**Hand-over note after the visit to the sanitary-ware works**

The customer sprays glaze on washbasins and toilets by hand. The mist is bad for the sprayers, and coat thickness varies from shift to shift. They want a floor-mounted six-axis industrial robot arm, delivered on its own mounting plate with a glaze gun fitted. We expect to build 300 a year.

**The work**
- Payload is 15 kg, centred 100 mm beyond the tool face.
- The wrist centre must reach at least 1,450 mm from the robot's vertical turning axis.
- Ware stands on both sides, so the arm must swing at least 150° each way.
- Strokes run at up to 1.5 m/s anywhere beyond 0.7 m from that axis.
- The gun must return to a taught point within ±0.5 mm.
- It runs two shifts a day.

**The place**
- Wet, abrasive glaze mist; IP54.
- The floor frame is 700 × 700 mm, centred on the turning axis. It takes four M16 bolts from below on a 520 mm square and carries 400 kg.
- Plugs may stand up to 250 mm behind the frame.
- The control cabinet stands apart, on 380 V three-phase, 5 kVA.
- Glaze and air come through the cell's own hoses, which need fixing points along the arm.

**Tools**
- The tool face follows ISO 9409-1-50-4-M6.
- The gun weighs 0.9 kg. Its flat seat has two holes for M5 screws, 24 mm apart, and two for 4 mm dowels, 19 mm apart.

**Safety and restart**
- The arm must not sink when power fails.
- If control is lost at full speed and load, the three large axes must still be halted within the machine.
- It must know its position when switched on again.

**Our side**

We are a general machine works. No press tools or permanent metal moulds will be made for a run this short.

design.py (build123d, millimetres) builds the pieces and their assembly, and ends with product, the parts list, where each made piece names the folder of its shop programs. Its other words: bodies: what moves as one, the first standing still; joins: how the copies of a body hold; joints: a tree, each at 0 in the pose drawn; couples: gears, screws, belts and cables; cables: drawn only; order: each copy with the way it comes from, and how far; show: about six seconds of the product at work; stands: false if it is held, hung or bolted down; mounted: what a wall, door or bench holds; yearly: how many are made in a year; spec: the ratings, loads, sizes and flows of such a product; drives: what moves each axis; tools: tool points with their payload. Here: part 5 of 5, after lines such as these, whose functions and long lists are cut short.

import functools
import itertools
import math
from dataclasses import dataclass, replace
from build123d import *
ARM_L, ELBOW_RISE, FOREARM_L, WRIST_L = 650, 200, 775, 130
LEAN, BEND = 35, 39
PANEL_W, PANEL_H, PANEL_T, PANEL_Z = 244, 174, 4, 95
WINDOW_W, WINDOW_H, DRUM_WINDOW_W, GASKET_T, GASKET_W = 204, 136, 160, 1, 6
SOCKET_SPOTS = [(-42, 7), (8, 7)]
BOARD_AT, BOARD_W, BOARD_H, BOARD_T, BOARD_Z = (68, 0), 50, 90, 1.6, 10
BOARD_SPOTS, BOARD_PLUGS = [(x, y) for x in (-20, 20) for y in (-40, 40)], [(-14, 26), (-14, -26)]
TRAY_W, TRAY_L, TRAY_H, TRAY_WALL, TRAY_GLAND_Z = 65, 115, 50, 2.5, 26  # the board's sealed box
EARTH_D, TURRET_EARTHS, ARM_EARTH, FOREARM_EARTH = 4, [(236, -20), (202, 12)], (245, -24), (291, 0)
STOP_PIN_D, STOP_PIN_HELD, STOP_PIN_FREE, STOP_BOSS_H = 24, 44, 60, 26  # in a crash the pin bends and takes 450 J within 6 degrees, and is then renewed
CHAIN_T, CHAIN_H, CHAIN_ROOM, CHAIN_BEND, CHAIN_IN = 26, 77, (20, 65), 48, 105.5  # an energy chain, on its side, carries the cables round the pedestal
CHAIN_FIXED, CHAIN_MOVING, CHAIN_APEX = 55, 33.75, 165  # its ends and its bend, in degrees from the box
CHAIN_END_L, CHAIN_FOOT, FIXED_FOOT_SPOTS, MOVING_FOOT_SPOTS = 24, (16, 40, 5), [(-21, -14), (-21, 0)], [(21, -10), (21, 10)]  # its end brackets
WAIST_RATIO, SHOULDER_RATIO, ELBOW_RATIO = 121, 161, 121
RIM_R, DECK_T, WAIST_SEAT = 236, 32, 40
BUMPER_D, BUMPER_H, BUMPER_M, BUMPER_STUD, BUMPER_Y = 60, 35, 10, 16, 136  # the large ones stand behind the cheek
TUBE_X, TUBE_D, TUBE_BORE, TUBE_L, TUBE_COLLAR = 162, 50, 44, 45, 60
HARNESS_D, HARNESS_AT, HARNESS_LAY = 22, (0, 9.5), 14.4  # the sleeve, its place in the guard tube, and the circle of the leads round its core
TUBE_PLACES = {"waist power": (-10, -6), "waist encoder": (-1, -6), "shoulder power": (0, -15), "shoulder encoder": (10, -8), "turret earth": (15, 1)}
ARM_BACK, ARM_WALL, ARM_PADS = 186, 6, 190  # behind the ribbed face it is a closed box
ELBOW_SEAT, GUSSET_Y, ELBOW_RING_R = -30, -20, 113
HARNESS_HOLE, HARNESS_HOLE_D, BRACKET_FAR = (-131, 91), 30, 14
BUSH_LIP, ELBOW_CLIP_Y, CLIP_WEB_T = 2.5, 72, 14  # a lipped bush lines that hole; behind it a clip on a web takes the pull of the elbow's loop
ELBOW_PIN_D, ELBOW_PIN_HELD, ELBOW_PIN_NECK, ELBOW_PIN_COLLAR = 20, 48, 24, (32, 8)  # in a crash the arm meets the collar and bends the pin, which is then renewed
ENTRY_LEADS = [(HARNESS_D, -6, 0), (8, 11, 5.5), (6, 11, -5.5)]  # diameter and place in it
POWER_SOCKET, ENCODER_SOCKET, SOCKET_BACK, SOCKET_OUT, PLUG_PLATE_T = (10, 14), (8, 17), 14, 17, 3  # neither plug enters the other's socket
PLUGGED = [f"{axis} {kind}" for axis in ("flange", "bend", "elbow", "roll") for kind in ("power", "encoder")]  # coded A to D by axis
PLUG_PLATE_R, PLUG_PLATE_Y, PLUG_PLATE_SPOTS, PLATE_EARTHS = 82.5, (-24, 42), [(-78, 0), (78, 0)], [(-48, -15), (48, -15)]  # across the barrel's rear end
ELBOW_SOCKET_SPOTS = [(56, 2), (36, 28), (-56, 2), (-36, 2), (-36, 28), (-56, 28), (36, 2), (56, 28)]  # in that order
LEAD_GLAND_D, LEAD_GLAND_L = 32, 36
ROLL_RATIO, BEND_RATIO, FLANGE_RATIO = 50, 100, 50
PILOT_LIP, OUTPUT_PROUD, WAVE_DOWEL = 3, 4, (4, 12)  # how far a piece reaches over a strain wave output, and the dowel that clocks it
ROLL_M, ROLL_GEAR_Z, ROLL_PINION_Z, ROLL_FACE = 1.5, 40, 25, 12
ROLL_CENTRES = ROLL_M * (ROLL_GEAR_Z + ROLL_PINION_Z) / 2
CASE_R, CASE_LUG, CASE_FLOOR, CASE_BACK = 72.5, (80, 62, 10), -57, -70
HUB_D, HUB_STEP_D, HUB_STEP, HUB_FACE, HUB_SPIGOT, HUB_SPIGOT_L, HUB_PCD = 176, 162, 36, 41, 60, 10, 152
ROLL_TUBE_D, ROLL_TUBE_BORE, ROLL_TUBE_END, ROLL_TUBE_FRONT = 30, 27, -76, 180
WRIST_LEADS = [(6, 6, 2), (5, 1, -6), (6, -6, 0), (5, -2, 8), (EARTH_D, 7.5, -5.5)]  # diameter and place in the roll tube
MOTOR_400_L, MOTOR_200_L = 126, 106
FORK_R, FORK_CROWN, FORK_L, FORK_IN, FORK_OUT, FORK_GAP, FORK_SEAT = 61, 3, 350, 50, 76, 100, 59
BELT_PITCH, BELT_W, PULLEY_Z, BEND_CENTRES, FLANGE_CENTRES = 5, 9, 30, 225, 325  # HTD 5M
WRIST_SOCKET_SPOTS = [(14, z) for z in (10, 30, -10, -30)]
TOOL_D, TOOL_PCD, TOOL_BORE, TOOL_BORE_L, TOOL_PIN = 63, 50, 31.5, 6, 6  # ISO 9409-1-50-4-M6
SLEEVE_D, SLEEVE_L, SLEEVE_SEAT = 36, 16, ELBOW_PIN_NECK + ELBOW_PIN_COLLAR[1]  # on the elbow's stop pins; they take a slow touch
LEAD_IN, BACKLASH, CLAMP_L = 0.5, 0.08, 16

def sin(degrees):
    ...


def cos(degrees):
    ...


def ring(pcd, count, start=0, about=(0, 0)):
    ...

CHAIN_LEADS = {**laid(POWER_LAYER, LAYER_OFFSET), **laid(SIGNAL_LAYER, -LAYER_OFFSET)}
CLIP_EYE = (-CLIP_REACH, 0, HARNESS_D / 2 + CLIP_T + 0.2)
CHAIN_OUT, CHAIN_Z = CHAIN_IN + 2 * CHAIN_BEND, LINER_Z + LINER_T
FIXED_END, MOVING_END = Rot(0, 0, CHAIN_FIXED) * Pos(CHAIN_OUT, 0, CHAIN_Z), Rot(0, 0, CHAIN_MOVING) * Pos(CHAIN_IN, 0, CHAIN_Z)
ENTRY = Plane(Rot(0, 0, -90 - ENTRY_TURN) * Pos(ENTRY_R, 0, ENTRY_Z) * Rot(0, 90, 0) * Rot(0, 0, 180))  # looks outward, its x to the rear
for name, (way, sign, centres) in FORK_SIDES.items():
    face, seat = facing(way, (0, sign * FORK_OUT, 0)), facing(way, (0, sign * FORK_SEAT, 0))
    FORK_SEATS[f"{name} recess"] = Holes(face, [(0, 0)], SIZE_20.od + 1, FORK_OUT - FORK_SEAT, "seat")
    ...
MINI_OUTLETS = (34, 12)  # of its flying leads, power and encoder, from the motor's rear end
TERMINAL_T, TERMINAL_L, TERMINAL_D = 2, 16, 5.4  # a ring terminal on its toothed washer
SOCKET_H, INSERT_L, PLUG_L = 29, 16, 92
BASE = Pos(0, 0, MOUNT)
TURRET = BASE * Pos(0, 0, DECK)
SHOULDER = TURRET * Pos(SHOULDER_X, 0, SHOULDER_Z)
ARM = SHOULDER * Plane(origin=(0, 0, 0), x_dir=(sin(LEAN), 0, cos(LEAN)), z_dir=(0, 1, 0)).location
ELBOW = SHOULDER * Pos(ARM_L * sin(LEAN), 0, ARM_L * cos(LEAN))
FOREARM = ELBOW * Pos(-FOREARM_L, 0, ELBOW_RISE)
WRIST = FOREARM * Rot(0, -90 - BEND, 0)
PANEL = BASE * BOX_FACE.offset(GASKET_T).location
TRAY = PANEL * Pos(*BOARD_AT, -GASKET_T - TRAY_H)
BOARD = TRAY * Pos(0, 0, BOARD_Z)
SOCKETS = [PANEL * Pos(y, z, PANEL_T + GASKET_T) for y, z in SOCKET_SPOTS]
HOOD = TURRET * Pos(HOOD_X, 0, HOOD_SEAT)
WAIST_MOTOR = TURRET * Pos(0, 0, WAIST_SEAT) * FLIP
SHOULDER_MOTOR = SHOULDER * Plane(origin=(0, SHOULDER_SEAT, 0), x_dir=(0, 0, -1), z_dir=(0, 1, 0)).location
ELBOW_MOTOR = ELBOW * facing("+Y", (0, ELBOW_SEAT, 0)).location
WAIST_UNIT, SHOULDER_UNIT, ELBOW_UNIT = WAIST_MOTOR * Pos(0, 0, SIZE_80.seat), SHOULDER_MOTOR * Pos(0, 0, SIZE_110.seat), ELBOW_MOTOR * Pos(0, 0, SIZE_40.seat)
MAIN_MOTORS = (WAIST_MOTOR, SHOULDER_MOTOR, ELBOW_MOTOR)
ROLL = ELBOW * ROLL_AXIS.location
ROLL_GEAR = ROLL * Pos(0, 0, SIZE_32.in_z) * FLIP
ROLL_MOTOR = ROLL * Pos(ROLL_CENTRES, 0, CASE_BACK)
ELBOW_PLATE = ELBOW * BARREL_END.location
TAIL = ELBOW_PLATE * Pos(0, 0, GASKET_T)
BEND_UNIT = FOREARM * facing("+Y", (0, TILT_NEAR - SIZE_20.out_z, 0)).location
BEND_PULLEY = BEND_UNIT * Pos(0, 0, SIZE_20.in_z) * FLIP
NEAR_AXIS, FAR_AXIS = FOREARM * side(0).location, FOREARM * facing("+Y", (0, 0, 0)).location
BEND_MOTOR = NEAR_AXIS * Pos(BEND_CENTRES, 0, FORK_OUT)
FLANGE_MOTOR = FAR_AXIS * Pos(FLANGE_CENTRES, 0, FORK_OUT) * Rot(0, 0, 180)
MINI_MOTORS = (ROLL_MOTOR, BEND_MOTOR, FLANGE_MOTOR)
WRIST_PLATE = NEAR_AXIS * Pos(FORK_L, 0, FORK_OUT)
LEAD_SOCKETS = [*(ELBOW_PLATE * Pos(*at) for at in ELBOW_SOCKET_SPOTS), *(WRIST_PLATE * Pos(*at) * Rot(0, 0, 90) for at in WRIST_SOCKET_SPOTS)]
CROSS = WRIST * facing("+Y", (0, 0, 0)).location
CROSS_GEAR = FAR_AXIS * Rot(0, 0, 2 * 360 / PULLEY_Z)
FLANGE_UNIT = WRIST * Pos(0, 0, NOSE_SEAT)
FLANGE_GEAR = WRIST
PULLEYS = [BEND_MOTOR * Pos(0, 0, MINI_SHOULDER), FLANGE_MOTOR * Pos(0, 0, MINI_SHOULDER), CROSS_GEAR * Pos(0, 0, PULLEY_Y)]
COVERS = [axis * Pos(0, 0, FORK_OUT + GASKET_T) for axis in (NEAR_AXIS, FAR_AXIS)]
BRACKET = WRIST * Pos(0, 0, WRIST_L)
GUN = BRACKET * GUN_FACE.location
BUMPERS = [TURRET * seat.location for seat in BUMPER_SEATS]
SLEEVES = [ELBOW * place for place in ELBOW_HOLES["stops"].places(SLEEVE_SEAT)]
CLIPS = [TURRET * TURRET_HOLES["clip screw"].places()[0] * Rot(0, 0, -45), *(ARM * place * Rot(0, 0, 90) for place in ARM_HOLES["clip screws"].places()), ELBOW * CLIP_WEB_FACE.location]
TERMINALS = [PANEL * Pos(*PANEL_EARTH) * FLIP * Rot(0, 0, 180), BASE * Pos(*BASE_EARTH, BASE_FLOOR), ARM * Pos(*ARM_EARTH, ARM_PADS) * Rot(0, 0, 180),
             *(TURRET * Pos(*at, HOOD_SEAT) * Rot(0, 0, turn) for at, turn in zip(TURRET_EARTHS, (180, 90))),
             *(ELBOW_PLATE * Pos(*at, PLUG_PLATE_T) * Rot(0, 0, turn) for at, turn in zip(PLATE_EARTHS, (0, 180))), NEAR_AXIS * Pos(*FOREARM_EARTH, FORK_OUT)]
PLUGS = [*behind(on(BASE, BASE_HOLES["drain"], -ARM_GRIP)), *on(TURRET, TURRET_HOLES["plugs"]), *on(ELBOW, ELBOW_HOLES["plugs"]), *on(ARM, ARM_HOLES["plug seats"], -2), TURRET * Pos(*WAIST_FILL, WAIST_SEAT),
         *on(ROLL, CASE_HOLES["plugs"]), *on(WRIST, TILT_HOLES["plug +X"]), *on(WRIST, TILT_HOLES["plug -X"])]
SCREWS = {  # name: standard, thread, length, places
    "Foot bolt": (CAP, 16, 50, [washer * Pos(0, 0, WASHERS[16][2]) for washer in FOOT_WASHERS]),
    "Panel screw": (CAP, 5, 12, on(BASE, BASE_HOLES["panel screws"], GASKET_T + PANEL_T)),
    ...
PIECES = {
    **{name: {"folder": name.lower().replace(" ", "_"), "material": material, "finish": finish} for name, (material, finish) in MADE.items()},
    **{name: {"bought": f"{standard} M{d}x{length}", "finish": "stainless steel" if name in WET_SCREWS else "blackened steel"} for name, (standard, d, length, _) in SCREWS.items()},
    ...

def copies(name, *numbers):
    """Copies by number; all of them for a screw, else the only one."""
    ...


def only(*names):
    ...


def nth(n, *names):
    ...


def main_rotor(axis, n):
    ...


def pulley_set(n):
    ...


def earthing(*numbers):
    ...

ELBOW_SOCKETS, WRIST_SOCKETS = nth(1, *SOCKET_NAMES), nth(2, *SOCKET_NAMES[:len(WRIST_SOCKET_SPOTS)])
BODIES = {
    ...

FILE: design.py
    "elbow": only("Elbow housing", "Rear cover", "Rear gasket", "Entry seal", "Entry plate", "Entry screw", "Rear cover screw", "Elbow reducer case", "Elbow case screw", "Elbow case seal", "Harness bush", "Elbow motor", "Elbow motor screw",
                  "Roll reducer housing", "Roll case screw", "Gear case", "Gear case screw", "Tube seal", "Hub seal", "Roll motor", "Roll motor screw", "Elbow plug plate", "Lead gland", "Gland nut")
             + copies("Elbow stop pin", 1, 2) + copies("Stop sleeve", 1, 2) + nth(3, "Motor seal") + nth(5, "Harness clip", "Clip screw") + ELBOW_SOCKETS + copies("Plug plate screw", 1, 2) + copies("Grease plug", 4, 5, 9, 10) + earthing(6, 7),
    "elbow rotor": main_rotor("Elbow", 3),
    "roll input": only("Roll reducer input", "Roll gear", "Roll gear screw"),
    "roll rotor": only("Roll rotor", "Roll pinion", "Pinion washer", "Washer screw", "Pulley key"),
    "forearm": only("Forearm", "Collar screw", "Roll hub", "Roll tube", "Cable clamp", "Roll reducer output", "Roll output screw", "Cover screw", "Bend motor", "Flange motor", "Wrist motor screw", "Motor plate screw",
                    "Bend belt", "Flange belt", "Bend reducer housing", "Bend case screw", "Bearing cap", "Bearing cap screw", "Fork bearing outer ring", "Fork seal", "Tube bush", "Collar dowel", "Wrist dowel", "Wrist plug plate")
               + nth(1, "Side cover", "Side gasket", "Motor plate") + nth(2, "Side cover", "Side gasket", "Motor plate")
               + copies("Collar washer", *range(1, 9)) + WRIST_SOCKETS + copies("Plug plate screw", 3, 4) + earthing(8),
    "bend input": only("Bend reducer input", "Bend pulley", "Bend pulley screw"),
    "bend rotor": only("Bend rotor") + pulley_set(1),
    "flange rotor": only("Flange rotor") + pulley_set(2),
    "wrist": only("Tilt housing", "Bend reducer output", "Bend output screw", "Trunnion", "Trunnion screw", "Fork bearing inner ring", "Wrist nose", "Nose screw", "Flange reducer housing", "Flange case screw",
                  "Wrist cap", "Tool seal") + copies("Cross bearing outer ring", 1, 2) + nth(2, "Wrist dowel") + copies("Grease plug", 11, 12),
    "cross shaft": only("Cross shaft", "Bearing spacer", "Shim ring") + copies("Cross bearing inner ring", 1, 2) + pulley_set(3) + nth(1, "Mitre gear", "Mitre key", "Mitre set screw"),
    "flange input": only("Flange reducer input", "Flange shaft", "Flange shaft screw") + nth(2, "Mitre gear", "Mitre key", "Mitre set screw"),
    "flange": only("Tool flange", "Flange reducer output", "Tool flange screw", "Tool pin", "Gun bracket", "Bracket screw", "Spray gun", "Gun screw") + copies("Air fitting", 1, 2) + copies("Gun pin", 1, 2) + nth(3, "Wrist dowel")}

X, Y, Z = (1, 0, 0), (0, 1, 0), (0, 0, 1)


def spot(frame, point=(0, 0, 0)):
    return [round(v, 4) for v in (frame * Pos(*point)).position]


def way(frame, direction=Z):
    return [round(v, 6) for v in ((frame * Pos(*direction)).position - frame.position).normalized()]


def hinge(name, parent, body, frame, axis=Z, limits=None):
    return {"name": name, "type": "hinge", "on": parent, "moves": body, "at": spot(frame), "axis": way(frame, axis), **({"range": limits} if limits else {})}


JOINTS = [
    hinge("waist", "ground", "turret", TURRET, Z, [-170, 170]),
    hinge("shoulder", "turret", "lower arm", SHOULDER, Y, [-140 - LEAN, 80 - LEAN]),
    hinge("elbow", "lower arm", "elbow", ELBOW, Y, [LEAN - 70, LEAN + 150]),
    hinge("roll", "elbow", "forearm", ROLL, Z, [-180, 180]),
    hinge("bend", "forearm", "wrist", WRIST, Y, [BEND - 120, BEND + 120]),
    hinge("flange", "wrist", "flange", BRACKET, Z, [-360, 360]),
    *(hinge(body, parent, body, frame) for body, parent, frame in (
        ("waist rotor", "turret", WAIST_MOTOR), ("shoulder rotor", "turret", SHOULDER_MOTOR), ("elbow rotor", "elbow", ELBOW_MOTOR), ("roll input", "elbow", ROLL), ("roll rotor", "elbow", ROLL_MOTOR),
        ("bend input", "forearm", BEND_UNIT), ("bend rotor", "forearm", BEND_MOTOR), ("flange input", "wrist", FLANGE_UNIT), ("cross shaft", "wrist", CROSS), ("flange rotor", "forearm", FLANGE_MOTOR)))]


def reduced(axis, follower, ratio):
    return {"follows": follower, "drive": axis.lower(), "ratio": ratio, "between": only(f"{axis} reducer input", f"{axis} reducer output"), "unit": True}


COUPLES = [
    reduced("Waist", "waist rotor", WAIST_RATIO), reduced("Shoulder", "shoulder rotor", SHOULDER_RATIO), reduced("Elbow", "elbow rotor", -ELBOW_RATIO),
    reduced("Roll", "roll input", -ROLL_RATIO), reduced("Bend", "bend input", -BEND_RATIO), reduced("Flange", "flange input", -FLANGE_RATIO),
    {"follows": "roll rotor", "drive": "roll input", "ratio": -ROLL_GEAR_Z / ROLL_PINION_Z, "between": only("Roll pinion", "Roll gear")},
    {"follows": "bend rotor", "drive": "bend input", "between": ["Motor pulley-1", "Bend pulley-1"], "belt": "Bend belt-1"},
    # The bend also turns the flange, by one fiftieth of its own angle, through the mitre gears; the controller takes that off, and these couples leave it out
    {"follows": "cross shaft", "drive": "flange input", "ratio": -1, "between": copies("Mitre gear", 1, 2)},
    {"follows": "flange rotor", "drive": "cross shaft", "between": copies("Motor pulley", 2, 3), "belt": "Flange belt-1"}]
# rated: the lesser of the reducer's rating and what the motor gives through it, at 80% (cycloidal) or 70% (strain wave)
DRIVES = [{"joint": axis.lower(), "by": only(f"{axis} motor", f"{axis} rotor"), "rated": rated, "peak": peak, "speed": speed, "brake": True, **({"with": "bend"} if axis == "Flange" else {})}
          for axis, rated, peak, speed in (("Waist", 610, 1200, 150), ("Shoulder", 1078, 2200, 130), ("Elbow", 412, 700, 150), ("Roll", 71, 110, 300), ("Bend", 52, 90, 300), ("Flange", 22, 45, 450))]
PRESSED = [("Foot dowel-1", "Mounting plate-1"), ("Foot dowel-2", "Mounting plate-1"), ("Waist seal-1", "Base-1"), ("Harness clamp-1", "Guard tube-1"),
           ("Harness bush-1", "Elbow housing-1"), ("Cable clamp-1", "Roll tube-1"), ("Tube seal-1", "Gear case-1"),
           ("Fork seal-1", "Bearing cap-1"), ("Fork bearing inner ring-1", "Trunnion-1"), ("Tool seal-1", "Wrist cap-1"), ("Tool pin-1", "Tool flange-1"),
           ("Hub seal-1", "Elbow housing-1"), ("Entry seal-1", "Rear cover-1"), ("Tube bush-1", "Roll tube-1"), ("Collar dowel-1", "Roll hub-1"),
           *((f"Cross bearing inner ring-{n}", "Cross shaft-1") for n in (1, 2)), *((f"Gun pin-{n}", "Spray gun-1") for n in (1, 2)),
           *((f"Output dowel-{n}", f"{axis} reducer output-1") for n, axis in enumerate(("Waist", "Shoulder", "Elbow"), 1)),
           *((f"Wrist dowel-{n}", f"{axis} reducer output-1") for n, axis in enumerate(("Roll", "Bend", "Flange"), 1))]
WELDED = [("Chain driver-1", "Chain drum-1"), ("Chain floor-1", "Chain drum-1")]
BONDED = [("Guard tube-1", "Turret-1"), ("Stop pin-1", "Turret-1"), ("Roll tube-1", "Roll hub-1"), ("Fork bearing outer ring-1", "Bearing cap-1"),
          *((f"Elbow stop pin-{n}", other) for n in (1, 2) for other in ("Elbow housing-1", f"Stop sleeve-{n}"))]
SNAPPED = [*((socket, "Elbow plug plate-1") for socket in ELBOW_SOCKETS), *((socket, "Wrist plug plate-1") for socket in WRIST_SOCKETS)]
# The gaskets are of soft sheet, 40 Shore A, that the screws squeeze by a sixth at 4 MPa; they are drawn at the sheet's thickness
# The metal faces of gear case, roll motor, bend reducer, bearing cap, trunnion, wrist nose and wrist cap are sealed with liquid gasket, which isn't drawn
JOINS = [*([*pair, "weld"] for pair in WELDED), *([*pair, "press"] for pair in PRESSED), *([*pair, "glue"] for pair in BONDED), *([*pair, "snap"] for pair in SNAPPED)]


# ---- Order of assembly

def first(names):
    return {"put": names}


def put(names, frame, travel, direction=Z):
    """A negative travel brings the pieces from the other side."""
    return {"put": names, "from": way(frame, [math.copysign(1, travel) * v for v in direction]), "travel": abs(travel)}


def group(name, steps, frame, travel):
    return [{"group": name, "steps": steps}, put([f"@{name}"], frame, travel)]


def tighten(name, *numbers):
    _, _, length, places = SCREWS[name]
    return put(copies(name, *numbers), places[numbers[0] - 1 if numbers else 0], length + 2)


def reach_in(names, *moves):
    return {"put": names, "path": [list(move) for move in moves]}


def earth_steps(*numbers):
    return [put(copies("Earth terminal", *numbers), TERMINALS[numbers[0] - 1], 10), tighten("Earth screw", *numbers)]


def reducer_steps(axis, unit, n, *under_screws):
    parts = [first(only(f"{axis} reducer case", f"{axis} reducer output", f"{axis} reducer input")), put(only(f"{axis} case seal"), unit, -6), put(only(f"{axis} output seal"), unit, 6), put(nth(n, "Output dowel"), unit, 14)]
    return [*group(f"{axis} reducer".lower(), parts, unit, 80), *under_screws, tighten(f"{axis} case screw")]


def motor_steps(axis, n):
    motor = MAIN_MOTORS[n - 1]
    return [first(only(f"{axis} motor", f"{axis} rotor")), put(nth(n, "Motor seal"), motor, 55), put(nth(n, "Servo key"), motor, 10, X), put(nth(n, "Input pinion"), motor, 50), tighten("Pinion screw", n)]

def wave_parts(axis):
    return first(only(f"{axis} reducer housing", f"{axis} reducer output", f"{axis} reducer input"))


def pulley_steps(n):
    pulley = PULLEYS[n - 1]
    return [put(nth(n + 1, "Pulley key"), pulley, 8, X), put(nth(n, "Motor pulley"), pulley, 30)]


def belt_steps(axis, side_axis, *pulleys):
    """The belt slides on over both pulleys, and their outer flanges follow it."""
    return [put(only(f"{axis} belt"), side_axis, 20), put(copies("Pulley flange", *pulleys), side_axis, 5), tighten("Shaft end screw", *pulleys)]


def mitre_steps(n, gear):
    return [put(nth(n, "Mitre key"), gear, 8, X), put(nth(n, "Mitre gear"), gear, -28), tighten("Mitre set screw", n)]


def wrist_motor_steps(axis, n):
    """Its plate's screws are tightened later, with the belt on and drawn taut."""
    motor, four = MINI_MOTORS[n], range(4 * n - 3, 4 * n + 1)
    parts = [first(only(f"{axis} motor", f"{axis} rotor")), put(nth(n, "Motor plate"), motor, 35), tighten("Wrist motor screw", *four), *pulley_steps(n)]
    return group(f"{axis} motor".lower(), parts, motor, 135)


def cover_steps(n):
    return [put(nth(n, "Side gasket"), COVERS[n - 1], 45), put(nth(n, "Side cover"), COVERS[n - 1], 45), tighten("Cover screw", *range(8 * n - 7, 8 * n + 1))]


CARRIER_STEPS = [first(only("Chain drum")), put(only("Chain floor"), BASE, -5), put(only("Chain driver"), BASE, 5), put(only("Chain moving end"), BASE * MOVING_END, 45, X), tighten("Driver screw")]
TURRET_STEPS = [first(only("Turret")), put(only("Guard tube"), TURRET, 50), put(only("Harness clamp"), TURRET, 26), put(only("Stop pin"), TURRET, -STOP_PIN_HELD - 2), put(nth(1, "Buffer"), TURRET, 14),
                *(put(nth(n, "Large buffer"), seat, BUMPER_STUD + 2) for n, seat in enumerate(BUMPERS, 1)),
                tighten("Blanking screw"), put(nth(8, "Grease plug"), TURRET, 14), *earth_steps(4, 5), *reducer_steps("Waist", WAIST_UNIT, 1, *group("carrier", CARRIER_STEPS, WAIST_UNIT, 40))]
# The chain is fed in through the box and snapped onto its ends, with the waist turned toward it; it is renewed the same way, with the turret in place
BASE_STEPS = [first(only("Base")), put(only("Chain liner"), BASE, 205), tighten("Liner screw"), reach_in(only("Chain fixed end"), (0, 0, 2), (-12, -17, 0), (0, 0, 200)), tighten("Chain screw"), *earth_steps(2),
              put(only("Waist seal"), BASE, 12), *group("turret", TURRET_STEPS, TURRET, 205), tighten("Waist output screw"), put(nth(1, "Grease plug"), BASE, -14)]
BATTERY_STEPS = [first(only("Battery box")), put(copies("Battery gland", 1, 2), TRAY, -5, X), put(only("Battery board"), TRAY, 45), tighten("Board screw"), put(only("Battery box gasket"), TRAY, 5)]
PANEL_STEPS = [first(only("Connector panel")), put(copies("Socket gasket", 1, 2), PANEL, 5),
               *(put(nth(n, "Connector socket", "Connector hood", "Connector gland"), PANEL, 25) for n in (1, 2)), tighten("Socket screw"),
               *earth_steps(1), *group("battery box", BATTERY_STEPS, TRAY, -30), tighten("Battery box screw"),
               put(only("Battery cover gasket"), PANEL, 5), put(only("Battery cover"), PANEL, 5), tighten("Battery cover screw")]
ROLL_MOTOR_STEPS = [first(only("Roll motor", "Roll rotor")), put(only("Pulley key"), ROLL_MOTOR, 8, X), put(only("Roll pinion"), ROLL_MOTOR, 30), put(only("Pinion washer"), ROLL_MOTOR, 5), tighten("Washer screw")]
GEAR_CASE_STEPS = [first(only("Gear case")), put(only("Tube seal"), ROLL, 50), *group("roll motor", ROLL_MOTOR_STEPS, ROLL, -42), tighten("Roll motor screw"),
                   put(copies("Grease plug", 9, 10), ROLL, -14)]
ROLL_HUB_STEPS = [first(only("Roll hub")), put(only("Roll tube"), ROLL, 130), put(only("Tube bush"), ROLL, -15), put(only("Cable clamp"), ROLL, 16), put(only("Collar dowel"), ROLL, 8)]
ELBOW_STEPS = [first(only("Elbow housing")), put(copies("Elbow stop pin", 1, 2), SLEEVES[0], ELBOW_PIN_HELD + 2), put(copies("Stop sleeve", 1, 2), SLEEVES[0], SLEEVE_L + 2),
               put(only("Harness bush"), ELBOW_MOTOR, -36), *reducer_steps("Elbow", ELBOW_UNIT, 3),
               *group("roll reducer", [wave_parts("Roll"), put(only("Roll gear"), ROLL_GEAR, 8), tighten("Roll gear screw"), put(only("Wrist dowel"), ROLL, 8)], ROLL, 100), tighten("Roll case screw"),
               *group("gear case", GEAR_CASE_STEPS, ROLL, -290), tighten("Gear case screw"), put(only("Hub seal"), ROLL, 20),
               *group("roll hub", ROLL_HUB_STEPS, ROLL, 125), tighten("Roll output screw")]
# The leads are threaded singly, with their plugs on; the slit inserts, the split gland and the split bush are closed round them afterward
ELBOW_PLATE_STEPS = [first(only("Elbow plug plate")), put(only("Lead gland"), TAIL, 12), put(only("Gland nut"), TAIL, -9), put(ELBOW_SOCKETS, TAIL, -20), *earth_steps(6, 7)]
WRIST_PLATE_STEPS = [first(only("Wrist plug plate")), put(WRIST_SOCKETS, WRIST_PLATE, -20)]
TRUNNION_STEPS = [first(only("Trunnion")), put(nth(1, "Cross bearing outer ring", "Cross bearing inner ring"), CROSS, -10), put(only("Bearing spacer"), CROSS, 36),
                  put(nth(2, "Cross bearing outer ring", "Cross bearing inner ring"), CROSS, 10), *group("cross shaft", [first(only("Cross shaft")), *mitre_steps(1, CROSS_GEAR)], CROSS, -72)]
BEARING_CAP_STEPS = [first(only("Bearing cap")), put(only("Fork bearing outer ring", "Fork bearing inner ring"), FAR_AXIS, -18), put(only("Fork seal"), FAR_AXIS, -10)]
FLANGE_UNIT_STEPS = [wave_parts("Flange"), put(only("Flange shaft"), WRIST, -8), tighten("Flange shaft screw"), *mitre_steps(2, FLANGE_GEAR), put(nth(3, "Wrist dowel"), WRIST, 8)]
FOREARM_STEPS = [first(only("Forearm")), *group("bend reducer", [wave_parts("Bend"), put(only("Bend pulley"), BEND_PULLEY, 8), tighten("Bend pulley screw")], NEAR_AXIS, 35), tighten("Bend case screw"),
                 reach_in(only("Tilt housing"), (0, PILOT_LIP + 1.5, 0), (-120, 0, 0)), put(nth(2, "Wrist dowel"), CROSS, 18), tighten("Bend output screw"),
                 *group("trunnion", TRUNNION_STEPS, CROSS, 70), tighten("Trunnion screw"), *group("bearing cap", BEARING_CAP_STEPS, FAR_AXIS, 60), tighten("Bearing cap screw"),
                 put(only("Shim ring"), CROSS, 30), *pulley_steps(3), put(only("Wrist nose"), WRIST, 30), tighten("Nose screw"), *group("flange reducer", FLANGE_UNIT_STEPS, WRIST, 90),
                 *group("wrist cap", [first(only("Wrist cap")), put(only("Tool seal"), WRIST, 10)], WRIST, 15), tighten("Flange case screw"),
                 put(only("Tool flange"), WRIST, 15), tighten("Tool flange screw"), put(only("Tool pin"), WRIST, 10),
                 *wrist_motor_steps("Bend", 1), *wrist_motor_steps("Flange", 2), *belt_steps("Bend", NEAR_AXIS, 1), *belt_steps("Flange", FAR_AXIS, 2, 3),
                 tighten("Motor plate screw", 1, 2, 3, 4), tighten("Motor plate screw", 5, 6, 7, 8), put(nth(11, "Grease plug"), PLUGS[10], 14), put(nth(12, "Grease plug"), PLUGS[11], 14)]
ORDER = [
    first(only("Mounting plate")), put(copies("Foot dowel", 1, 2), BASE, 25), *group("base", BASE_STEPS, BASE, 25), put(copies("Foot washer", 1, 2, 3, 4), BASE, 5), tighten("Foot bolt"),
    {"group": "waist motor", "steps": motor_steps("Waist", 1)}, reach_in(["@waist motor"], (0, 0, 62), (40, 0, 0), (0, 0, 48), (300, 0, 0)),
    reach_in(only("Waist motor screw"), (0, 0, 170), (300, 0, 0)),  # a straight driver has 240 of headroom under the dome
    *reducer_steps("Shoulder", SHOULDER_UNIT, 2),
    *group("lower arm", [first(only("Lower arm")), put(nth(2, "Buffer"), ARM, -14, Y)], ARM, 40), put(only("Shoulder screw ring"), ARM, 66), tighten("Shoulder output screw"),
    *group("shoulder motor", motor_steps("Shoulder", 2), SHOULDER_MOTOR, -110), tighten("Shoulder motor screw"),
    *group("elbow", ELBOW_STEPS, ELBOW_MOTOR, -40), put(only("Elbow screw ring"), ARM, 66), tighten("Elbow output screw"),
    *group("elbow motor", motor_steps("Elbow", 3), ELBOW_MOTOR, -110), tighten("Elbow motor screw"),
    *group("forearm", FOREARM_STEPS, ROLL, ROLL_TUBE_FRONT - HUB_FACE + 5), put(copies("Collar washer", *range(1, 9)), ROLL, 5), tighten("Collar screw"),
    *group("wrist plugs", WRIST_PLATE_STEPS, WRIST_PLATE, 20), tighten("Plug plate screw", 3, 4), *earth_steps(8),
    *group("elbow plugs", ELBOW_PLATE_STEPS, TAIL, 20), tighten("Plug plate screw", 1, 2),
    put(copies("Grease plug", 6, 7), ARM, 14), put(copies("Arm cover", 1, 2), ARM, 10), tighten("Arm cover screw"), put(copies("Harness clip", 1, 2, 3, 4), ARM, 30), tighten("Clip screw", 1, 2, 3, 4), *earth_steps(3),
    put(nth(5, "Harness clip"), CLIPS[4], 30), tighten("Clip screw", 5),
    put(only("Panel gasket"), PANEL, 5), *group("panel", PANEL_STEPS, PANEL, 65), tighten("Panel screw"),
    put(only("Cable hood"), HOOD, 10), reach_in(only("Hood screw"), (0, 0, 96), (300, 0, 0)),
    put(only("Rear gasket"), TAIL, 45), put(only("Rear cover"), TAIL, 45), tighten("Rear cover screw"), put(only("Entry seal"), TAIL * ENTRY.location, 35),
    put(only("Entry plate"), TAIL * ENTRY.location, 20), tighten("Entry screw"),
    *cover_steps(1), *cover_steps(2), put(copies("Grease plug", 2, 3), SHOULDER_MOTOR, -14), put(copies("Grease plug", 4, 5), ELBOW, -14),
    put(only("Gun bracket"), BRACKET, 15), tighten("Bracket screw"),
    *group("gun", [first(only("Spray gun")), put(copies("Gun pin", 1, 2), GUN, -8), put(copies("Air fitting", 1, 2), GUN, -10)], GUN, 15), tighten("Gun screw")]


# ---- Cables
# Between their clamps the cables hang free; each point of their way is listed with the nearest link
# The gun's hoses for glaze and air, and its trigger valve, belong to the spraying cell and aren't fitted; their brackets go on the tapped holes of turret, elbow and forearm

def stations(body, frame, *rows):
    """Rows are a point and a heading in the frame."""
    return [[body, spot(frame, row[:3]), way(frame, row[3:])] for row in rows]


def arc_to(start, end, halvings=2):
    """A sharp turn is halved, and on one link halved again, so that it lies as an even arc."""
    p, u, q, v = (Vector(*value) for value in (*start[1:], *end[1:]))
    turn, fast = u.get_angle(v), start[0] == end[0]
    if not halvings or turn <= (30 if fast else 45):
        return [end]
    pull = (q - p).length / cos(turn / 4) ** 2
    middle, = stations(start[0], Location(), (*((p + q) / 2 + (u - v) * pull / 8), *((q - p) * 1.5 - (u + v) * pull / 4)))
    return arc_to(start, middle, halvings - 1) + arc_to(middle, end, halvings - 1) if fast else [middle, end]


def cable(d, *runs, finish="black rubber"):
    listed = [station for run in runs for station in run]
    return {"d": d, "finish": finish, "through": listed[:1] + [station for pair in zip(listed, listed[1:]) for station in arc_to(*pair)]}


def chain_way(offset, lift):
    """Through the chain: out along the base's wall, round the bend, and back along the carrier's drum."""
    z, half = CHAIN_Z + lift, CHAIN_END_L / 2
    at = lambda r, angle, sense: (r * cos(angle), r * sin(angle), z, -sense * sin(angle), sense * cos(angle), 0)
    bend = Rot(0, 0, CHAIN_APEX) * Pos(CHAIN_IN + CHAIN_BEND, CHAIN_BEND + offset, z)
    return (stations("ground", BASE * FIXED_END, (offset, half, lift, 0, 1, 0)) + stations("ground", BASE, *(at(CHAIN_OUT + offset, CHAIN_APEX - back, 1) for back in (80, 40, 0)))
            + stations("ground", BASE * bend, (0, 0, 0, -1, 0, 0))
            + stations("turret", BASE, *(at(CHAIN_IN - offset, CHAIN_APEX - back, -1) for back in (0, 40, 80))) + stations("turret", BASE * MOVING_END, (-offset, half, lift, 0, -1, 0)))


def base_run(lead, socket, x, y, z):
    """From a socket's pole, through the chain and its two combs, and up to a place under the guard tube."""
    (_, offset, lift), half = CHAIN_LEADS[lead], CHAIN_END_L / 2
    feed = stations("ground", SOCKETS[socket], (math.copysign(8, offset), lift - CHAIN_H / 2, -INSERT_L, 0, 0, -1)) + stations("ground", BASE, (186 + offset, 66, CHAIN_Z + lift, -0.45, 0.9, 0))
    combed = stations("ground", BASE * FIXED_END, (offset, -half, lift, 0, 1, 0)) + chain_way(offset, lift) + stations("turret", BASE * MOVING_END, (-offset, -half, lift, 0, -1, 0))
    return feed + combed + stations("turret", TURRET, (TUBE_X + x / 2 - offset - 20, y - 8, 0.8 * lift - 140, 0.45, -0.1, 0.9), (TUBE_X + x, y, z, 0, 0, 1))


def base_way(lead, *rows):
    x, y = TUBE_PLACES[lead]
    return base_run(lead, 0, x, y, -10) + stations("turret", TURRET, (TUBE_X + x, y, 44, 0, 0, 1), *rows)


def base_lead(lead, *rows):
    return cable(CHAIN_LEADS[lead][0], base_way(lead, *rows))


def sleeved_lead(lead, place):
    """One of the harness's leads, from the second socket to the start of the sleeve."""
    return cable(CHAIN_LEADS[lead][0], base_run(lead, 1, *place, SLEEVE_START), finish=EARTH_COLOUR if "earth" in lead else "black rubber")


def u_turn(body, frame, start, end, z):
    """A half circle from one place to another, over the height z of the frame; a negative height turns the other way."""
    sense, (x, y), (u, v) = math.copysign(1, z), start, end
    return stations(body, frame, (x, y, z, 0, 0, sense), ((x + u) / 2, (y + v) / 2, z + sense * math.dist(start, end) / 2, u - x, v - y, 0), (u, v, z, 0, 0, -sense))


def plug_end(body, n):
    return stations(body, LEAD_SOCKETS[n], (0, 0, SOCKET_OUT, 0, 0, -1))


def socket_end(body, n):
    return stations(body, LEAD_SOCKETS[n], (0, 0, -SOCKET_BACK, 0, 0, 1))


def entry(n, *depths):
    """Inward through the rear cover's insert."""
    return stations("elbow", TAIL * ENTRY.location, *((*ENTRY_LEADS[n][1:], -depth, 0, 0, -1) for depth in depths))


def reverse(run):
    return [[body, at, [-v for v in heading]] for body, at, heading in run[::-1]]


def wrist_way(n, toward):
    """From behind the gland to the clamp at the roll tube's front: half a metre, a little slack, takes the roll's twist."""
    _, up, across = WRIST_LEADS[n]
    rear = u_turn("elbow", ELBOW_PLATE, toward, (across, up), PLUG_PLATE_T + LEAD_GLAND_L) + stations("elbow", ELBOW_PLATE, (across, up, -10, 0, 0, -1), (across, up - 10, -110, 0, 0, -1))
    return rear + stations("forearm", ROLL, (up, across, ROLL_TUBE_END - 4, 0, 0, 1), (up, across, ROLL_TUBE_FRONT, 0, 0, 1))


def wrist_lead(n):
    (d, up, across), (x, z) = WRIST_LEADS[n], WRIST_SOCKET_SPOTS[n]
    return cable(d, reverse(plug_end("elbow", n)), wrist_way(n, ELBOW_SOCKET_SPOTS[n]), stations("forearm", FOREARM, (FORK_L + x - 1, across - 22, up + (z - up) / 5, 0, -1, (z - up) / 40)), socket_end("forearm", 8 + n))


def wrist_motor_lead(n, *rows):
    """From a motor, out through the hand window, and back into its socket."""
    x, z = WRIST_SOCKET_SPOTS[n]
    return cable(WRIST_LEADS[n][0], stations("forearm", FOREARM, *rows), stations("forearm", WRIST_PLATE, (x - 40, z, 0, 0, 0, 1)), u_turn("forearm", WRIST_PLATE, (x - 40, z), (x, z), SOCKET_OUT))


def harness_tail(n, d):
    """One of the harness's leads, from the end of its sleeve, under the plug plate, and back into its socket."""
    x, y = ELBOW_SOCKET_SPOTS[n]
    under = (0.05 * x - 4, PLUG_PLATE_Y[0] - 4)
    return cable(d, entry(0, CLAMP_L + 3), stations("elbow", ELBOW_PLATE, (*under, -6, 0, 0, -1)), u_turn("elbow", ELBOW_PLATE, under, (x, y), -SOCKET_BACK))


def elbow_lead(n, *rows):
    x, y = ELBOW_SOCKET_SPOTS[3 + n]
    over = stations("elbow", ELBOW_PLATE, (x + 5 * n, y - 26, SOCKET_OUT + 27, -0.2 * n, 1, 0))
    return cable(ENTRY_LEADS[n][0], reverse(entry(n, 0, CLAMP_L + 3) + over + plug_end("elbow", 3 + n)), stations("elbow", ELBOW, *rows))


def roll_lead(n, d):
    z, over = CASE_BACK - MOTOR_400_L + MINI_OUTLETS[n], (10 + 8 * n, PLUG_PLATE_Y[1] + 8)
    outlet = stations("elbow", ROLL, (ROLL_CENTRES - 10, 37, z, -1, 0, 0), (ROLL_CENTRES - 30, 38 + 6 * n, z - 22, 0, 0, -1))
    return cable(d, outlet, stations("elbow", ELBOW_PLATE, (*over, 0, 0, 0, 1)), u_turn("elbow", ELBOW_PLATE, over, ELBOW_SOCKET_SPOTS[6 + n], SOCKET_OUT))


def battery_lead(plug, socket):
    x, y, z = socket[0] - BOARD_AT[0] - 6, plug[1], TRAY_H + PANEL_T + 2 * GASKET_T - INSERT_L
    glanded = ((TRAY_WALL - TRAY_W / 2 + 1, y, TRAY_GLAND_Z, -1, 0, 0), (x + z - TRAY_GLAND_Z, y, TRAY_GLAND_Z, -1, 0, 0), (x, y, z, 0, 0, 1))
    return cable(3, stations("ground", BOARD, (*plug, BOARD_T, 0, 0, 1)), stations("ground", TRAY, *glanded))


def crimp(body, n, sense):
    return stations(body, TERMINALS[n - 1], (TERMINAL_L, 0, TERMINAL_D / 2 + 0.2, sense, 0, 0))


def earth_lead(body, n, *runs):
    return cable(EARTH_D, *runs, crimp(body, n, -1), finish=EARTH_COLOUR)


EARTH_COLOUR, SLEEVE_START = "#7fae1e plastic", -24
SLEEVE_PLACES = {"elbow power": HARNESS_AT, **dict(zip(("flange power", "flange encoder", "elbow encoder", "bend encoder", "roll power", "roll encoder", "bend power", "elbow earth"), ring(HARNESS_LAY, 8, 225, HARNESS_AT)))}
LOOP_Y = ARM_PADS + 19  # the loops round shoulder and elbow pass over the hubs' covers
ARM_EARTH_LAY = (HARNESS_D - EARTH_D - 1) / 2  # the lower arm's earth wire lies just under the sleeve, on the castings' side


def shoulder_way(lay=0):
    """From under the hood, through the turret's clip, round the shoulder, and through the arm's first clip."""
    eye = (*CLIP_EYE[:2], CLIP_EYE[2] - lay, 0, -1, 0)
    return (stations("turret", TURRET, (TUBE_X + 17 - lay, 77, 100, 0.25, 1, 0.05), (102, 176 - lay, 80, -1, -0.05, -0.1)) + stations("turret", CLIPS[0], eye)
            + stations("turret", SHOULDER, (100, 190 - lay, -130, -1, 0.45, 0.8), (0, LOOP_Y - lay, -88, -1, 0, 0), (-82, LOOP_Y - lay, -6, 0, 0, 1))
            + stations("lower arm", ARM, (50, -62, LOOP_Y - lay, 1, 0.65, 0)) + stations("lower arm", CLIPS[1], eye))


HARNESS = cable(
    HARNESS_D, stations("turret", TURRET, *((TUBE_X + HARNESS_AT[0], HARNESS_AT[1], z, 0, 0, 1) for z in (SLEEVE_START, DECK_T - 2))), shoulder_way(),
    *(stations("lower arm", clip, (*CLIP_EYE, 0, -1, 0)) for clip in CLIPS[2:4]), stations("lower arm", ARM, (ARM_L - 30, 55, LOOP_Y, 1, 0.3, 0), (ARM_L + 75, -11, LOOP_Y, 0.15, -1, 0)),
    stations("elbow", ELBOW, (-58, LOOP_Y - 2, HARNESS_HOLE[1] + 2, -1, -0.1, 0), (HARNESS_HOLE[0], 130, HARNESS_HOLE[1], 0, -1, 0), (HARNESS_HOLE[0], ELBOW_CLIP_Y, HARNESS_HOLE[1], 0, -1, 0),
             (HARNESS_HOLE[0], GUSSET_Y - BUSH_LIP, HARNESS_HOLE[1], 0, -1, 0), (-61, -94, 97, 1, 0, 0.05), (43, -86, 75, 1, 0.55, -0.3)), entry(0, 0, CLAMP_L + 3))
CHAIN_STRANDS = [cable(6, chain_way(way * (CHAIN_T / 2 - 3.5), lift), finish="black plastic") for way in (-1, 1) for lift in (3, CHAIN_H - 3)]
# The cabinet feeds everything through the two sockets. Its breaker and drives guard each line; its stop buttons, gate switch and enabling switch open two contactors in the drives' supply and drop the brakes.
# A fence keeps hands from the moving links; like the cabinet it stands apart and isn't drawn
# Rails: 540 V DC link from 380 V three-phase, 5 kVA; 24 V 5 A for the brakes; 5 V 1 A for the encoders; 3.6 V from the battery board's fused cell keeps their count.
# Socket 1: waist drive 5 A (15 A peak) and shoulder drive 7.5 A (22 A peak), each 4 x 1 mm2 with a brake pair, 0.9 A, in a screen; their two encoders.
# Socket 2, by nine leads that are sleeved from the guard tube on, to the elbow's plug plate: elbow drive 4 A (12 A peak, 4 x 0.75 mm2, brake 0.9 A); roll and bend drives 4.5 A and flange drive 2.5 A peak (4 x 0.34 mm2, brakes 0.3 A); their four encoders.
# Each encoder lead has four pairs in a screen: supply, data, battery and thermistor. All leads are chain cable for bends of 6 diameters; the wrist's five also bear a twist of 360 degrees a metre.
# Each lead has a shielded plug of its own, small enough to pass the guard tube, the bracket's hole and the roll tube: six ways for a drive, ten in another shell for an encoder, and coded for its axis.
# Earth: each motor's fourth core earths its case. Panel, base, turret, lower arm, elbow and forearm have a green and yellow wire, 4 mm2, and a screw of their own; the last two by the harness's earth core.
# The lower arm's wire enters the sleeve under the hood, crosses the shoulder inside it as its tenth lead, and leaves it beyond the arm's first clip.
CABLES = [
    base_lead("waist power", (118, -8, 80, -1, 0, 0), (88, -6, 112, 0, 0.1, 1), (82, 0, 148, 0, 0, 1)),
    base_lead("waist encoder", (126, -16, 84, -1, -0.4, 0), (90, -26, 118, 0, 0, 1), (93, -14, 175, 0, 0.3, 1), (64, 0, 200, -1, 0, 0), (58, 0, 200, -1, 0, 0)),
    base_lead("shoulder power", (128, -30, 78, -1, -0.4, 0), (92, -46, 78, -1, -0.6, 0), (20, -94, 78, -1, 0, 0), (-90, -88, 110, -1, 0, 0.8), (-158, -92, 190, -0.4, -0.4, 1), (-176, -150, 218, -0.1, -1, 0),
              (-180, -190, 222, 0, -1, 0.2), (-180, -225, 270, 0, 0, 1)),
    base_lead("shoulder encoder", (132, -30, 90, -1, -0.5, 0), (92, -46, 90, -1, -0.6, 0), (20, -94, 90, -1, 0, 0), (-80, -92, 120, -1, 0, 0.9), (-142, -96, 196, -0.4, -0.4, 1), (-163, -150, 222, -0.1, -1, 0),
              (-170, -215, 228, -0.1, -1, 0.3), (-180, -262, 302, 0, 0, 1)),
    *(sleeved_lead(lead, place) for lead, place in SLEEVE_PLACES.items()), HARNESS, *CHAIN_STRANDS,
    *(harness_tail(n, CHAIN_LEADS[lead][0]) for n, lead in enumerate(PLUGGED)),
    elbow_lead(1, (130, -62, 55, 0.1, -1, -0.9), (132, -170, 5, 0, -1, -0.15), (98, -208, 0, -1, 0, 0), (90, -208, 0, -1, 0, 0)),
    elbow_lead(2, (120, -70, 66, 0, -1, -0.7), (122, -200, 18, 0, -1, -0.3), (84, -245, 0, -1, 0, 0), (58, -245, 0, -1, 0, 0)),
    roll_lead(0, 6), roll_lead(1, 5), *(wrist_lead(n) for n in range(4)),
    wrist_motor_lead(0, (FLANGE_CENTRES - 10, FORK_OUT - MOTOR_200_L + MINI_OUTLETS[0], 37, -1, 0, 0), (295, -17, 37, 0, -1, 0), (311, -48, 24, 0.7, -1, -0.7)),
    wrist_motor_lead(1, (FLANGE_CENTRES, FORK_OUT - MOTOR_200_L + MINI_OUTLETS[1] - 7, 37, 0, -1, 0)),
    wrist_motor_lead(2, (BEND_CENTRES + 10, MOTOR_400_L - FORK_OUT - MINI_OUTLETS[0], 37, 1, 0, 0), (272, -14, 26, 0.25, -1, -0.7), (298, -44, -2, 1, -0.7, -0.5)),
    wrist_motor_lead(3, (BEND_CENTRES + 10, MOTOR_400_L - FORK_OUT - MINI_OUTLETS[1], 37, 1, 0, 0), (274, 6, 14, 0.1, -0.8, -1), (296, -42, -26, 1, -0.8, -0.3)),
    *(battery_lead(plug, socket) for plug, socket in zip(BOARD_PLUGS[::-1], SOCKET_SPOTS)),
    earth_lead("ground", 1, stations("ground", SOCKETS[0], (0, 37, -INSERT_L, 0, 0, -1), (-20, 42, -38, -1, 0.2, 0), (-38, 49, -24, 0, 0.2, 1))),
    earth_lead("ground", 2, stations("ground", SOCKETS[1], (0, -37, -INSERT_L, 0, 0, -1))),
    earth_lead("turret", 4, base_way("turret earth", (190, -8, 59, 1, -0.7, 0), (203, -16, 50, 0.4, -0.35, -1))),
    earth_lead("lower arm", 3, crimp("turret", 5, 1), stations("turret", TURRET, (192, 47, 62, -0.6, 0.2, 1)), shoulder_way(ARM_EARTH_LAY),
               stations("lower arm", CLIPS[1], (CLIP_EYE[0], -10, CLIP_EYE[2] - ARM_EARTH_LAY, 0, -1, 0))),
    earth_lead("elbow", 6, entry(0, CLAMP_L + 3), stations("elbow", ELBOW_PLATE, (-15, -32, 14, -0.1, 1, -0.6))),
    earth_lead("forearm", 8, crimp("elbow", 7, 1), wrist_way(4, (16, -19)), stations("forearm", FOREARM, (362, -30, 3, -0.6, -1, -0.1), (330, -58, 0, -0.8, -1, 0)))]

AXES = [drive["joint"] for drive in DRIVES]
SPRAYING = [  # seconds, then waist, shoulder, elbow, roll, bend, flange: strokes across the ware, a pass over its rim, and home
    (1.2, (-25, -50, 35, 40, 45, -50)), (1.0, (25, -50, 35, -40, 45, 50)), (0.6, (25, -58, 18, -35, 70, 40)), (1.0, (-25, -58, 18, 35, 70, -40)),
    (1.0, (0, -70, 75, 90, -10, -180)), (1.0, (0, -75, 85, -90, -10, 180)), (1.2, (0, 0, 0, 0, 0, 0))]

product = {
    "name": "Six-axis glaze spraying robot", "yearly": 300, "pieces": PIECES, "bodies": BODIES, "joins": JOINS,
    "joints": JOINTS, "couples": COUPLES, "drives": DRIVES, "tools": [{"on": "Tool flange-1", "at": spot(BRACKET, (0, 0, 100)), "payload_kg": 15}],
    "cables": CABLES, "order": ORDER, "show": [{"move": dict(zip(AXES, angles)), "seconds": seconds} for seconds, angles in SPRAYING],
    "stands": False, "mounted": only("Mounting plate"),
    "spec": {"grams": 298000, "volts": 380, "watts": 5000, "ip": 54, "mates": [["Tool flange-1", f"PCD {TOOL_PCD}"]]}}  # arm 180 kg, plate 116 kg, gun 2 kg
